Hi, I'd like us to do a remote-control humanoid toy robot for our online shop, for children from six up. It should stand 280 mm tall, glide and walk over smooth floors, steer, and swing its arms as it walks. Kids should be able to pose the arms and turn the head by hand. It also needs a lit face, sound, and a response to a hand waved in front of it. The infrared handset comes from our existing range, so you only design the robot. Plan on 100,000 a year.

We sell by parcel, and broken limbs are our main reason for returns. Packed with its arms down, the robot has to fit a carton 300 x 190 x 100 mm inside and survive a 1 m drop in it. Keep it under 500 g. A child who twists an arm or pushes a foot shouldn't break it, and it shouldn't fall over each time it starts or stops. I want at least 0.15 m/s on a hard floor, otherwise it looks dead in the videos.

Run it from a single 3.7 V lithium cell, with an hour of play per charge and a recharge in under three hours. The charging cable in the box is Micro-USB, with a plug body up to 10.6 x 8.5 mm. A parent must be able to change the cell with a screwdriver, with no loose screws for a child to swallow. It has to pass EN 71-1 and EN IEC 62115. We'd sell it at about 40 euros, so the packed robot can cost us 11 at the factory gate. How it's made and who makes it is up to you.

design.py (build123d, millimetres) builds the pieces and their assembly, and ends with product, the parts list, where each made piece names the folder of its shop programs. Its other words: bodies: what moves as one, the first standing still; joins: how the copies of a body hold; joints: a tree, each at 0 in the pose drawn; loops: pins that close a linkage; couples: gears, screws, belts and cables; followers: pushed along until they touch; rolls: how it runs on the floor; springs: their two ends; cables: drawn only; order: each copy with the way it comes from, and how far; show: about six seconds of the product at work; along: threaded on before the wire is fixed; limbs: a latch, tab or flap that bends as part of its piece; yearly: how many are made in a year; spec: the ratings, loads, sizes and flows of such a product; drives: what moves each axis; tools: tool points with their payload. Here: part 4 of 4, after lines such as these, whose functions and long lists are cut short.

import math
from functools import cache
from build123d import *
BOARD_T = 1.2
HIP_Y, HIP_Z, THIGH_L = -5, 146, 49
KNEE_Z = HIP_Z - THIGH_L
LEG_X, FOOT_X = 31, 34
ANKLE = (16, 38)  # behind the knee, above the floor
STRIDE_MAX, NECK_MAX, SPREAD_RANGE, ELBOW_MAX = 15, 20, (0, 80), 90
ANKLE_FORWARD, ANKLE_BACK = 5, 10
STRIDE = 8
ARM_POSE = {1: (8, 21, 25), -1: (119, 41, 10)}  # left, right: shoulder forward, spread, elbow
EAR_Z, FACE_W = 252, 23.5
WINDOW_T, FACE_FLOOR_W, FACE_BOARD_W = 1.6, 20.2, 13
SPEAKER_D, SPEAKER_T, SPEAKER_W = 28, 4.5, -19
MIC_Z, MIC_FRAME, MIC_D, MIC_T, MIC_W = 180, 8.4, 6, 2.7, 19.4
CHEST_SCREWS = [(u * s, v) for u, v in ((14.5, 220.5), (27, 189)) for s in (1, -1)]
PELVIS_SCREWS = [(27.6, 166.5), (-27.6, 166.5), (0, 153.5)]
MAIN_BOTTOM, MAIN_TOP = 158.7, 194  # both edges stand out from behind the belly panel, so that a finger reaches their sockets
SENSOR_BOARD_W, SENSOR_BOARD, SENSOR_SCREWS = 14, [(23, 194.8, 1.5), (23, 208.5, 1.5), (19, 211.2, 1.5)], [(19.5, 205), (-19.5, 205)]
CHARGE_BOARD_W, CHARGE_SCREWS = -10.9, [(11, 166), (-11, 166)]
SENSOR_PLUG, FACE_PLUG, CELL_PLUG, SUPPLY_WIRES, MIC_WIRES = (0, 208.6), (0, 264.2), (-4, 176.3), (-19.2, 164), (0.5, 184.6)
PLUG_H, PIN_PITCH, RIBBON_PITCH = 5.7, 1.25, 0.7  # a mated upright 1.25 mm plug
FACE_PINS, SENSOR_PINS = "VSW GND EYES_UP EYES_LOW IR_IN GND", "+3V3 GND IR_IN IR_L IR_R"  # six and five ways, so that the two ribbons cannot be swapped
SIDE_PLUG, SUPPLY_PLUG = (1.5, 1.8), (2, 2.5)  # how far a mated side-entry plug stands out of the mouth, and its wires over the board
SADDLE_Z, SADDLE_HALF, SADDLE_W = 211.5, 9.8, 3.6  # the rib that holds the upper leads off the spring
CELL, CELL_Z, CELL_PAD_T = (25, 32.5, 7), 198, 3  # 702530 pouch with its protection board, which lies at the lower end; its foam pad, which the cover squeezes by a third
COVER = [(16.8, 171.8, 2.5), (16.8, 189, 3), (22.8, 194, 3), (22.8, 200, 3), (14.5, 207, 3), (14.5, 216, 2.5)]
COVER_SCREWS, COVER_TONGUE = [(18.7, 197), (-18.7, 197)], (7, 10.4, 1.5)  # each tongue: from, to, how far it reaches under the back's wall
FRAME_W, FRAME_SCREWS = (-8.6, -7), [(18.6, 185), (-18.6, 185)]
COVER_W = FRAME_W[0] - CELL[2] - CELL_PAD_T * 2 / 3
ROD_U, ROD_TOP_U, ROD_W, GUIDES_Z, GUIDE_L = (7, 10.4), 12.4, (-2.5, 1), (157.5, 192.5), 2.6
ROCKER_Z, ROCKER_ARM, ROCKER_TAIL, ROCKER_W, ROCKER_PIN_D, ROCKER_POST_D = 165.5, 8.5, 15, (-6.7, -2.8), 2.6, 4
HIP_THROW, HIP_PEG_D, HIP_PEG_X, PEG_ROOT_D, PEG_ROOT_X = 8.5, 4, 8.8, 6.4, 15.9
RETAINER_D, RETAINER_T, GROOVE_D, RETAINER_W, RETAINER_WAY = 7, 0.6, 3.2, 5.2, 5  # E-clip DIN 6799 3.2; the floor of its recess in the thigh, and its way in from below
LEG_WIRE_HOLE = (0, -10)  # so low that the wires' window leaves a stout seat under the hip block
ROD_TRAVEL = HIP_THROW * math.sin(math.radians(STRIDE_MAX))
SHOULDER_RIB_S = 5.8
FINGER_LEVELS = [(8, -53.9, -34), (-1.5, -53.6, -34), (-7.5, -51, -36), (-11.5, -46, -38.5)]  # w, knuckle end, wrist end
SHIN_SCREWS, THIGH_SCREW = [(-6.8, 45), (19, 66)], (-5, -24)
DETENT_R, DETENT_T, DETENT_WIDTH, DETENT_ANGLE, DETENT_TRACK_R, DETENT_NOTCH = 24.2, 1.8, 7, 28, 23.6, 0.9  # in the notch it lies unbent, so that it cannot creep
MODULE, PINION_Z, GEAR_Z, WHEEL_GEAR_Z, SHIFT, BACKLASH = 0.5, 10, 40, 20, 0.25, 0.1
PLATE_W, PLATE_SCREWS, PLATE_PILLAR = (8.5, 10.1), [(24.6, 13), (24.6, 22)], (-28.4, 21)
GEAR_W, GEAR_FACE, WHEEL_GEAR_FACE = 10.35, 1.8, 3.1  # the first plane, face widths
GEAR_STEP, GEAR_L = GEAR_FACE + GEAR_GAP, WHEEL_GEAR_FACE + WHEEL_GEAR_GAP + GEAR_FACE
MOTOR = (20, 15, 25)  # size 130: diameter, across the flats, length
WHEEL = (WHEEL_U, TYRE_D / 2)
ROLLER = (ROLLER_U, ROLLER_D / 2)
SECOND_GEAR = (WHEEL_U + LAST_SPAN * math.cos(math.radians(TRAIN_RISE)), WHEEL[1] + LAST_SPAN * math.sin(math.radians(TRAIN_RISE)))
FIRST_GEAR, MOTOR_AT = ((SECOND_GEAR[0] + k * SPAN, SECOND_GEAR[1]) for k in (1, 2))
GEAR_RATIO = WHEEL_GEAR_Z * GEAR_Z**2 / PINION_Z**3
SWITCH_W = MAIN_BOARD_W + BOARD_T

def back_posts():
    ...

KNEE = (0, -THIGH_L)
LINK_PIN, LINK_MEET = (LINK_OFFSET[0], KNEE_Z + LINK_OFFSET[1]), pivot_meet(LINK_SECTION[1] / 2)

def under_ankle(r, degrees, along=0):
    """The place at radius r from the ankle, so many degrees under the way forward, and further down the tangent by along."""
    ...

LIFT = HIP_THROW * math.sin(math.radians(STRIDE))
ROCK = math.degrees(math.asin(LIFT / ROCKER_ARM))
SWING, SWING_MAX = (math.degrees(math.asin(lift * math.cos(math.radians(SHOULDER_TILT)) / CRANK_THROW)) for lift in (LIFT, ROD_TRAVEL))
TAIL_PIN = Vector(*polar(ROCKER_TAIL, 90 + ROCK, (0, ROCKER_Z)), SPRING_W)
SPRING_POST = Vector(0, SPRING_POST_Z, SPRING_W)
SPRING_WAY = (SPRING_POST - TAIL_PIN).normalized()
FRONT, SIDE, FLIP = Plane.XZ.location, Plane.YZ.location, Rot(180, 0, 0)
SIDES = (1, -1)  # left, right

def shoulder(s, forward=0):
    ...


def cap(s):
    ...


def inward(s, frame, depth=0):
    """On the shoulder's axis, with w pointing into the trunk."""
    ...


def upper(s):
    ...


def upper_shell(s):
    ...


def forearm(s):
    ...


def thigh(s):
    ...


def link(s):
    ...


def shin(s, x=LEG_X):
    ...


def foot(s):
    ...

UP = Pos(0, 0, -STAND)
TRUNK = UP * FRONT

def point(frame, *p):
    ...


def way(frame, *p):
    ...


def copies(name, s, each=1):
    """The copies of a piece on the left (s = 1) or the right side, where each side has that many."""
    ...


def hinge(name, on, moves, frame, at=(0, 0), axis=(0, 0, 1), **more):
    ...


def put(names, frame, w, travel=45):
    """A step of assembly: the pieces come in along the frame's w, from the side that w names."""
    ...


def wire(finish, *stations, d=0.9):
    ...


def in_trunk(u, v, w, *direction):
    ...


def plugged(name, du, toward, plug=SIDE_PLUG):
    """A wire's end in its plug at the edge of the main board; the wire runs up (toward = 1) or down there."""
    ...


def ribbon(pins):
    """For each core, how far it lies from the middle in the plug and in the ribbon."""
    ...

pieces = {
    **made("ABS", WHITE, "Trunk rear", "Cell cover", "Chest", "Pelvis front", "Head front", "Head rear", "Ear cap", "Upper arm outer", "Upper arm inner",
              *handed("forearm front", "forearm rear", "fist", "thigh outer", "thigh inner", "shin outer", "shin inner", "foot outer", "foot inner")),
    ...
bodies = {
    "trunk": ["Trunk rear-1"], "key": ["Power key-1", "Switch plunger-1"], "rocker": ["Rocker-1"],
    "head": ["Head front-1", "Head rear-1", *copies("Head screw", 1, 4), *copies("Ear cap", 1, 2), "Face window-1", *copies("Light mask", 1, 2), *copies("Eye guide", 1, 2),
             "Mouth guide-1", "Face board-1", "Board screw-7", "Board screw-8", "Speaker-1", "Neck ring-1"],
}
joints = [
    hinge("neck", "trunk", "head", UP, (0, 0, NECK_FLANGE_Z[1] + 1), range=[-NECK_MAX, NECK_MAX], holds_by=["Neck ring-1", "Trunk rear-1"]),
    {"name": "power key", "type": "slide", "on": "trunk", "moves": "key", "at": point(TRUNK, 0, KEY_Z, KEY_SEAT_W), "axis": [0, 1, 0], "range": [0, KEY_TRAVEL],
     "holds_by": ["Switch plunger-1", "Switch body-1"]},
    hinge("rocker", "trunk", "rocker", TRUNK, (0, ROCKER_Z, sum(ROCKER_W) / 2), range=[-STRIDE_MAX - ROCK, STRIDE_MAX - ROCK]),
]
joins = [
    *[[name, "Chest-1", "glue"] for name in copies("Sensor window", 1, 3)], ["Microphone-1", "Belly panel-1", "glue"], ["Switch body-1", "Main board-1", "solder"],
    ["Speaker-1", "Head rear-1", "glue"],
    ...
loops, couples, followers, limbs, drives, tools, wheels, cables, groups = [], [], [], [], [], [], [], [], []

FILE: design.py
# Electrics
# Rail VBAT: the 3.7 V cell, 2 A at most, through its plug and a resettable fuse on the charge board and two wires to the main board.
#   There it feeds two transistor H-bridges (a foot motor each, 0.27 A at its rated torque and 0.8 A stalled; a red and a black wire down each leg)
#   and the speaker's transistor (0.3 A, two wires through the neck). Each motor has a resettable fuse of its own, which holds 0.3 A and trips at 0.6.
# Rail VSW: VBAT behind the power transistor, which the power key turns on and the controller holds; 0.15 A: the regulator and the face board
#   (ten LEDs and the handset's infrared receiver, six-core ribbon through the neck).
# Rail 3V3: the regulator, 0.1 A: controller, sound memory, microphone (two wires), sensor board (two infrared emitters and the gesture receiver, five-core ribbon).
# Rail VBUS: 5 V 0.5 A from the Micro-USB socket on the charge board, whose charger gives the cell 0.28 A.
# There are no brakes or encoders. The power key tells the controller to let go of its own supply, and the bridges then turn off.
# A bead of hot melt, not drawn, relieves each soldered lead; a ribbon is drawn as its cores, and plugs are not drawn
for s, hand in zip(SIDES, ("Left", "Right")):
    side = hand.lower()
    one = {name: copies(name, s)[0] for name in ("Shoulder crank", "Clutch ring", "Cap screw", "Spread ring", "Upper arm outer", "Upper arm inner", "Stem screw", "Elbow ring", "Thigh trim",
                                                 "Leg link", "Instep dome",
                                                 "Motor can", "Motor rotor", "Motor pinion", "Wheel gear", "Wheel axle", "Drive wheel", "Tyre", "Heel roller", "Roller pin")}
    one |= {name: f"{hand} {name}-1" for name in ("arm rod", "cap front", "cap rear", "forearm front", "forearm rear", "fist", "thigh outer", "thigh inner", "shin outer",
                                                  "shin inner", "foot outer", "foot inner", "gear plate")}
    first_gear, second_gear = copies("Compound gear", s, 2)
    members = {
        "rod": [one["arm rod"]], "crank": [one["Shoulder crank"]], "cap": [one[n] for n in ("cap front", "cap rear", "Cap screw", "Spread ring", "Clutch ring")],
        "upper arm": [one["Upper arm outer"], one["Upper arm inner"], one["Elbow ring"], one["Stem screw"], *copies("Upper arm screw", s, 2)],
        "forearm": [one["forearm front"], one["forearm rear"], one["fist"], *copies("Forearm screw", s, 2)],
        "thigh": [one["thigh outer"], one["thigh inner"], one["Thigh trim"], *copies("Thigh screw", s, 2)], "link": [one["Leg link"]],
        "shin": [one["shin outer"], one["shin inner"], *copies("Shin screw", s, 3)],
        "foot": [*[one[n] for n in ("foot outer", "foot inner", "Instep dome", "gear plate", "Motor can", "Roller pin")], *copies("Foot screw", s, 3),
                 *copies("Plate screw", s, 2), *copies("Gear pin", s, 2)],
        "wheel": [one[n] for n in ("Wheel axle", "Wheel gear", "Drive wheel", "Tyre")], "second gear": [second_gear], "first gear": [first_gear],
        "rotor": [one["Motor rotor"], one["Motor pinion"]], "roller": [one["Heel roller"]],
    }
    bodies |= {f"{side} {name}": names for name, names in members.items()}
    of = {name: f"{side} {name}" for name in members}
    forward, spread, bend = ARM_POSE[s]
    stride = [-STRIDE_MAX - s * STRIDE, STRIDE_MAX - s * STRIDE]
    joints += [
        hinge(f"{side} hip", "trunk", of["thigh"], UP * thigh(s), range=stride, holds_by="load"),
        hinge(f"{side} knee", of["thigh"], of["shin"], UP * thigh(s), KNEE, (0, 0, -1), range=stride),
        hinge(f"{side} link", "trunk", of["link"], UP * link(s), range=stride),
        # It takes no part in the stride: its detent holds it level and gives way to a knock; the robot is picked up to move it
        hinge(f"{side} ankle", of["shin"], of["foot"], foot(s), ANKLE, range=[-ANKLE_FORWARD, ANKLE_BACK], holds_by=[one["shin inner"], one["foot inner"]], lifted=True),
        hinge(f"{side} wheel", of["foot"], of["wheel"], foot(s), WHEEL),
        hinge(f"{side} second gear", of["foot"], of["second gear"], foot(s), (*SECOND_GEAR, s * (GEAR_W + GEAR_L / 2))),
        hinge(f"{side} first gear", of["foot"], of["first gear"], foot(s), (*FIRST_GEAR, s * (GEAR_W + GEAR_STEP + GEAR_L / 2))),
        hinge(f"{side} motor", of["foot"], of["rotor"], foot(s), MOTOR_AT),
        hinge(f"{side} roller", of["foot"], of["roller"], foot(s), ROLLER),
        {"name": f"{side} rod", "type": "slide", "on": "trunk", "moves": of["rod"], "at": point(TRUNK, s * sum(ROD_U) / 2, sum(GUIDES_Z) / 2, sum(ROD_W) / 2), "axis": [0, 0, 1],
         "range": [-ROD_TRAVEL - s * LIFT, ROD_TRAVEL - s * LIFT]},
        hinge(f"{side} shoulder swing", "trunk", of["crank"], UP * shoulder(s), (-s * SHOULDER_RIB_S, 0, 0), (-1, 0, 0), range=[-SWING_MAX - s * SWING, SWING_MAX - s * SWING],
              holds_by="load"),
        hinge(f"{side} shoulder", of["crank"], of["cap"], UP * shoulder(s), (-s * SHOULDER_RIB_S, 0, 0), (-1, 0, 0), holds_by=[one["Clutch ring"], one["Shoulder crank"]],
              after={f"{side} spread": 45 - spread}),
        hinge(f"{side} spread", of["cap"], of["upper arm"], UP * upper(s), axis=(0, -s, 0), range=[angle - spread for angle in SPREAD_RANGE],
              holds_by=[one["Spread ring"], one["Upper arm outer"]]),
        hinge(f"{side} elbow", of["upper arm"], of["forearm"], UP * forearm(s), axis=(-1, 0, 0), range=[-bend, ELBOW_MAX - bend],
              holds_by=[one["Elbow ring"], one["forearm front"]]),
    ]
    loops += [
        {"between": [of["link"], of["shin"]], "at": point(shin(s), *LINK_PIN), "axis": [1, 0, 0]},
        {"between": [of["rod"], of["thigh"]], "type": "slot", "at": point(UP * thigh(s), HIP_THROW, 0, s * (HIP_PEG_X + 1.8 - LEG_X)), "axis": [1, 0, 0], "along": [0, 1, 0]},
        {"between": [of["rod"], "rocker"], "type": "slot", "at": point(TRUNK * Pos(0, ROCKER_Z) * Rot(0, 0, ROCK), s * ROCKER_ARM, 0, sum(ROD_W) / 2), "axis": [0, 1, 0],
         "along": [1, 0, 0]},
    ]
    followers.append({"joint": f"{side} shoulder swing", "between": [one["Shoulder crank"], one["arm rod"]], "pushed": True})
    root_u, root_v = under_ankle(DETENT_R + DETENT_T / 2, 0.5)
    limbs.append({"name": f"{side} detent", "of": one["shin inner"], "box": [[root_u - 1.5, root_v - 15, -DETENT_WIDTH - 1], [root_u + 6, root_v, DETENT_WIDTH + 1]],
                  "at": point(shin(s), root_u, root_v, -s * DETENT_WIDTH / 2), "axis": way(shin(s), 0, 0, -1), "range": [0, 5]})
    followers.append({"joint": f"{side} detent", "between": [f"{side} detent", one["foot inner"]], "toward": -1})
    couples += [
        {"follows": f"{side} second gear", "drive": f"{side} wheel", "ratio": -WHEEL_GEAR_Z / PINION_Z, "between": [second_gear, one["Wheel gear"]]},
        {"follows": f"{side} first gear", "drive": f"{side} second gear", "ratio": -GEAR_Z / PINION_Z, "between": [first_gear, second_gear]},
        {"follows": f"{side} motor", "drive": f"{side} first gear", "ratio": -GEAR_Z / PINION_Z, "between": [one["Motor pinion"], first_gear]},
    ]
    # 1 mN m running and 3.8 mN m at stall, through 32 : 1 at 75 %; the speed is that under the light load of gliding
    drives.append({"joint": f"{side} wheel", "by": [one["Motor can"], one["Motor rotor"]], "rated": 0.024, "peak": 0.09, "speed": round(5500 * 6 / GEAR_RATIO), "brake": False})
    tools.append({"on": one["fist"], "at": point(UP * forearm(s), 0, 0, FINGER_LEVELS[1][1]), "payload_kg": 0})
    wheels += [[f"{side} wheel", one["Tyre"]], [f"{side} roller", one["Heel roller"]]]
    joins += [[one["Motor pinion"], one["Motor rotor"], "press"], [one["Wheel gear"], one["Wheel axle"], "press"], [one["Drive wheel"], one["Wheel axle"], "press"],
              [one["Tyre"], one["Drive wheel"], "press"],
              [one["Thigh trim"], one["thigh outer"], "glue"], *[[pin, one["foot outer"], "press"] for pin in copies("Gear pin", s, 2)]]
    for k, finish in ((1, "red plastic"), (-1, "black plastic")):
        gap, leg = 0.55 * k, UP * thigh(s)
        cables.append(wire(
            finish, (of["foot"], foot(s), (MOTOR_AT[0] + 2 * k, MOTOR_AT[1] + MOTOR[1] / 2 + 0.4, s * (PLATE_W[0] - MOTOR[2] + 2)), (0, 0.3, s)),
            (of["foot"], foot(s), (9.5 + gap, 28.2, s * -6.5), (0, 1, s * 1.2)), (of["shin"], shin(s), (9.5 + gap, 34, 0), (0, 1, 0)),
            (of["shin"], shin(s), (7 + gap, 48, 0), (-0.3, 1, 0)),
            (of["shin"], shin(s), (-5.5 + gap, KNEE_Z - 4, 0), (-0.1, 1, 0)), (of["shin"], shin(s), (-4.3 + gap, KNEE_Z + 9, 0), (0.2, 1, 0)),
            (of["thigh"], leg, (1.8 + gap, THIGH_SCREW[1], s * -3), (0, 1, s * -0.1)), (of["thigh"], leg, (LEG_WIRE_HOLE[0] + gap, LEG_WIRE_HOLE[1], s * -12), (0, 0, -s)),
            ("trunk", TRUNK, (s * 12, HIP_Z + LEG_WIRE_HOLE[1], -HIP_Y - LEG_WIRE_HOLE[0] - gap), (-s, 0, 0)), in_trunk(s * 5.5 + gap, HIP_Z + 1, 12, -0.15 * s, 1, 0),
            plugged(f"{side} motor", PIN_PITCH / 2 * k, 1)))
    arm, fore, shell, sole = UP * cap(s) * FRONT, UP * forearm(s) * FRONT, UP * upper_shell(s), foot(s)
    groups += [
        {"group": f"{side} forearm", "steps": [{"put": [one["forearm front"]]}, put([one["fist"]], fore, -1), put([one["forearm rear"]], fore, -1),
                                               put(copies("Forearm screw", s, 2), fore, -1)]},
        {"group": f"{side} limb", "steps": [{"put": [one["Upper arm outer"]]}, put([one["Elbow ring"]], shell, -1), put([f"@{side} forearm"], shell, -1),
                                            put([one["Upper arm inner"]], shell, -1), put([one["Stem screw"], *copies("Upper arm screw", s, 2)], shell, -1)]},
        {"group": f"{side} arm", "steps": [{"put": [one["cap front"]]}, put([one["Spread ring"]], arm, -1), put([f"@{side} limb"], arm, -1), put([one["cap rear"]], arm, -1),
                                           put([one["Cap screw"]], arm, -1),
                                           put([one["Clutch ring"]], inward(s, cap(s)), 1), put([one["Shoulder crank"]], inward(s, cap(s)), 1)]},
        {"group": f"{side} motor", "steps": [{"put": [one["Motor can"], one["Motor rotor"]]}, put([one["gear plate"]], sole, s), put([one["Motor pinion"]], sole, s)]},
        {"group": f"{side} wheel", "steps": [{"put": [one["Wheel axle"]]}, put([one["Drive wheel"]], sole, -s), put([one["Tyre"]], sole, -s)]},
        {"group": f"{side} drive", "steps": [{"put": [f"@{side} motor"]}, put([f"@{side} wheel"], sole, -s), put([one["Wheel gear"]], sole, s)]},
        {"group": f"{side} foot", "steps": [{"put": [one["foot outer"]]}, put([*copies("Gear pin", s, 2), one["Roller pin"]], sole, -s), put([first_gear], sole, -s),
                                            put([second_gear], sole, -s), put([f"@{side} drive"], sole, -s),
                                            put(copies("Plate screw", s, 2), sole, -s), put([one["Heel roller"], one["Instep dome"]], sole, -s),
                                            put([one["shin outer"]], sole, -s),  # the motor's lead is laid into the open half
                                            put([one["Leg link"]], sole, -s), put([one["shin inner"]], sole, -s), put(copies("Shin screw", s, 3), sole, -s),
                                            put([one["foot inner"]], sole, -s), put(copies("Foot screw", s, 3), sole, -s)]},
        {"group": f"{side} leg", "steps": [{"put": [f"@{side} foot"]}, put([one["thigh outer"]], sole, s), put([one["thigh inner"]], sole, -s),
                                           put(copies("Thigh screw", s, 2), sole, -s)]},
    ]

OVER_SADDLE = SADDLE_W + 0.8
for pin, core in ribbon(FACE_PINS):
    cables.append(
        wire("grey plastic", plugged("face", pin, 1), in_trunk(core - 5, SADDLE_Z, OVER_SADDLE, 0.1, 1, -0.25), in_trunk(core - 1, 221, 1.5, 0, 1, 0),
             ("head", TRUNK, (core - 1, 231, 1.5), (0, 1, 0)), ("head", TRUNK, (core, FACE_PLUG[1] - 3, FACE_BOARD_W - PLUG_H - 3), (0, 1, 0)),
             ("head", TRUNK, (FACE_PLUG[0] + pin, FACE_PLUG[1], FACE_BOARD_W - PLUG_H), (0, 0, 1)), d=0.6))
for pin, core in ribbon(SENSOR_PINS):  # it is plugged with the chest held 50 mm off; its slack then folds over the top of the sensor board
    cables.append(
        wire("grey plastic", plugged("sensor", pin, 1), in_trunk(core + 5, SADDLE_Z, OVER_SADDLE, 0, 1, 0), in_trunk(core + 4.5, 218.5, 10, 0, 0, 1),
             in_trunk(core + 2.5, 218.5, 17.5, -0.2, 0, 1), in_trunk(core + 1.5, 216, 20, -0.2, -1, 0), in_trunk(core + 0.5, 213.5, 17.5, -0.1, 0, -1),
             in_trunk(core, 213.5, 8.6, 0, 0, -1), in_trunk(pin * 0.8, SENSOR_PLUG[1] + 2.4, SENSOR_BOARD_W - PLUG_H - 2.2, 0, -1, 0),
             in_trunk(SENSOR_PLUG[0] + pin, SENSOR_PLUG[1], SENSOR_BOARD_W - PLUG_H, 0, 0, 1), d=0.6))
for k, finish in ((1, "red plastic"), (-1, "black plastic")):
    gap, (supply_u, supply_v) = PIN_PITCH / 2 * k, SUPPLY_WIRES
    cables += [
        wire(finish, plugged("speaker", gap, 1), in_trunk(12.5 + gap, 203, 9.6, -0.8, 1, -0.2), in_trunk(8.4 + gap, SADDLE_Z, OVER_SADDLE + 0.3, -0.1, 1, -0.6),
             in_trunk(1.8 + gap, 220, -1, -0.2, 1, 0), ("head", TRUNK, (1.5 + gap, 231, -1), (0, 1, 0)), ("head", TRUNK, (2 * k, EAR_Z - 10, SPEAKER_W + 3.2), (0, 0.2, -1))),  # speaker
        wire(finish, in_trunk(8.5 - k, CELL_Z - CELL[1] / 2, FRAME_W[0] - 4.5, 0, -1, 0), in_trunk(CELL_PLUG[0] + 7.5, CELL_PLUG[1] + k, CHARGE_BOARD_W - BOARD_T - 2.4, -1, 0, 0),
             d=1.1),  # the cell's lead, to its plug under the cover
        wire(finish, in_trunk(supply_u, supply_v + 1.8 * k, CHARGE_BOARD_W + 0.6, 0, 0, 1), in_trunk(supply_u - 0.4, supply_v + 0.9 + 1.2 * k, -3.5, 0, 0.3, 1),
             in_trunk(-17.5 - gap, 176, 1.6 - gap, 0.1, 1, 0), in_trunk(-17 - gap, MAIN_TOP + 1, 2.6, 0, 1, 0), in_trunk(-16.7 - 0.8 * k, MAIN_TOP + 5.8, 6.8, 0, 0, 1),
             plugged("supply", -k, -1, SUPPLY_PLUG), d=1.1),  # supply
        wire(finish, in_trunk(k, MIC_Z + 1, MIC_W - MIC_T - 0.3, 0, 0, -1), in_trunk(MIC_WIRES[0] - 1.8 * k, MIC_WIRES[1], SWITCH_W + 0.3, 0, 0, -1), d=0.6),  # microphone
    ]

trunk_screws = copies("Trunk screw", 1, len(back_posts()))
chest_screws, belly_screws, pelvis_screws = trunk_screws[:len(CHEST_SCREWS)], trunk_screws[len(CHEST_SCREWS):-len(PELVIS_SCREWS)], trunk_screws[-len(PELVIS_SCREWS):]
order = [
    *groups,
    {"group": "legs", "steps": [{"put": ["Hip block-1"]}, put(["Hip shaft-1", "Link shaft-1"], SIDE, 1, 60), put(["@left leg"], SIDE, 1), put(["@right leg"], SIDE, -1),
                                *[{"put": copies("Shaft retainer", s), "path": [[RETAINER_WAY * c for c in way(thigh(s), 0, -1, 0)], [s * 20, 0, 0]]} for s in SIDES],
                                *[put(copies("Thigh trim", s), SIDE, s) for s in SIDES]]},
    {"group": "face", "steps": [{"put": ["Face window-1"]}, put([*copies("Eye guide", 1, 2), "Mouth guide-1"], FRONT, -1), put(copies("Light mask", 1, 2), FRONT, -1)]},
    {"group": "back of head", "steps": [{"put": ["Head rear-1"]}, put(["Speaker-1"], FRONT, 1)]},
    {"group": "head", "steps": [{"put": ["Head front-1"]}, put(["@face"], FRONT, 1), put(["Face board-1"], FRONT, -1), put(["Board screw-7", "Board screw-8"], FRONT, -1),
                                put(copies("Ear cap", 1, 2), FRONT, -1),
                                put(["@back of head"], FRONT, -1), put(copies("Head screw", 1, 4), FRONT, -1), put(["Neck ring-1"], UP, -1)]},
    {"group": "main board", "steps": [{"put": ["Main board-1"]}, put(["Switch body-1", "Switch plunger-1"], FRONT, 1)]},
    {"group": "belly", "steps": [{"put": ["Belly panel-1"]}, put(["Power key-1", "Microphone-1"], FRONT, -1), put(["@main board"], FRONT, -1),
                                 put(["Board screw-3", "Board screw-4"], FRONT, -1)]},
    {"group": "chest", "steps": [{"put": ["Chest-1"]}, put(copies("Sensor window", 1, 3), FRONT, -1), put(["Sensor hood-1"], FRONT, -1), put(["Sensor board-1"], FRONT, -1),
                                 put(["Board screw-1", "Board screw-2"], FRONT, -1)]},
    # The back lies in a nest that is open below: one gripper holds each front shell while its own screws go in, before the next shell comes
    {"put": ["Trunk rear-1"]},
    *[put(names, FRONT, 1, 70) for names in (["Charge board-1"], ["Board screw-5", "Board screw-6"], ["Linkage frame-1"], copies("Frame screw", 1, 2), ["Rocker-1"],
                                             ["Centring spring-1"], ["Left arm rod-1", "Right arm rod-1"], ["@legs"], ["@belly"])],
    put(belly_screws, FRONT, -1),  # the motors are now plugged in under the belly panel, and the supply above it
    put(["Pelvis front-1"], FRONT, 1, 70), put(pelvis_screws, FRONT, -1),
    *[put([name], FRONT, 1, 70) for name in ("@left arm", "@right arm", "@head")],  # face, speaker and sensors are plugged in above the belly panel
    put(["@chest"], FRONT, 1, 70), put(chest_screws, FRONT, -1),
    put(["Cell-1"], FRONT, -1), put(["Cell pad-1"], FRONT, -1),
    {"put": ["Cell cover-1"], "turn": {"at": point(TRUNK, 0, COVER[0][1], COVER_W - 4), "axis": [1, 0, 0], "angle": -15}, "path": [[0, 1, 3], [0, 30, 0]]},
    *[{**put([name], FRONT, -1), "lead": 1, "at": point(TRUNK, *at)} for name, at in zip(copies("Cover screw", 1, 2), COVER_SCREWS)],
]

product = {
    "name": "Remote-control humanoid toy robot",
    "yearly": 100000,
    "pieces": pieces, "bodies": bodies, "joins": joins, "joints": joints, "loops": loops, "couples": couples, "followers": followers, "limbs": limbs, "drives": drives, "tools": tools,
    "springs": [{"copy": "Centring spring-1", "from": ["rocker", point(TRUNK, *(TAIL_PIN - SPRING_WAY * (ROCKER_PIN_D / 2)))],
                 "to": ["trunk", point(TRUNK, *(SPRING_POST + SPRING_WAY * (ROCKER_PIN_D / 2)))]}],
    "rolls": {"along": [0, -1, 0], "wheels": wheels},
    "cables": cables, "order": order,
    "show": [
        {"light": True, "seconds": 0.3},
        {"move": {"left hip": -STRIDE_MAX - STRIDE, "roll": 30, "neck": -NECK_MAX}, "seconds": 1},
        {"move": {"left hip": STRIDE_MAX - STRIDE, "roll": 70, "neck": NECK_MAX, "right shoulder": -90, "right spread": -25, "left elbow": 60}, "seconds": 1.3},
        {"move": {"left hip": -STRIDE_MAX - STRIDE, "roll": 110, "neck": 0, "left shoulder": 110, "left spread": 30, "right elbow": 70}, "seconds": 1.3},
        {"move": {"left hip": 0, "roll": 160, "left elbow": 0}, "seconds": 1},
        {"move": {"roll": 0, "left shoulder": 0, "left spread": 0, "right shoulder": 0, "right spread": 0, "right elbow": 0}, "seconds": 1.5},
    ],
    "spec": {"grams": 400, "size": [None, None, 280], "volts": 3.7, "run_hours": 1},
}
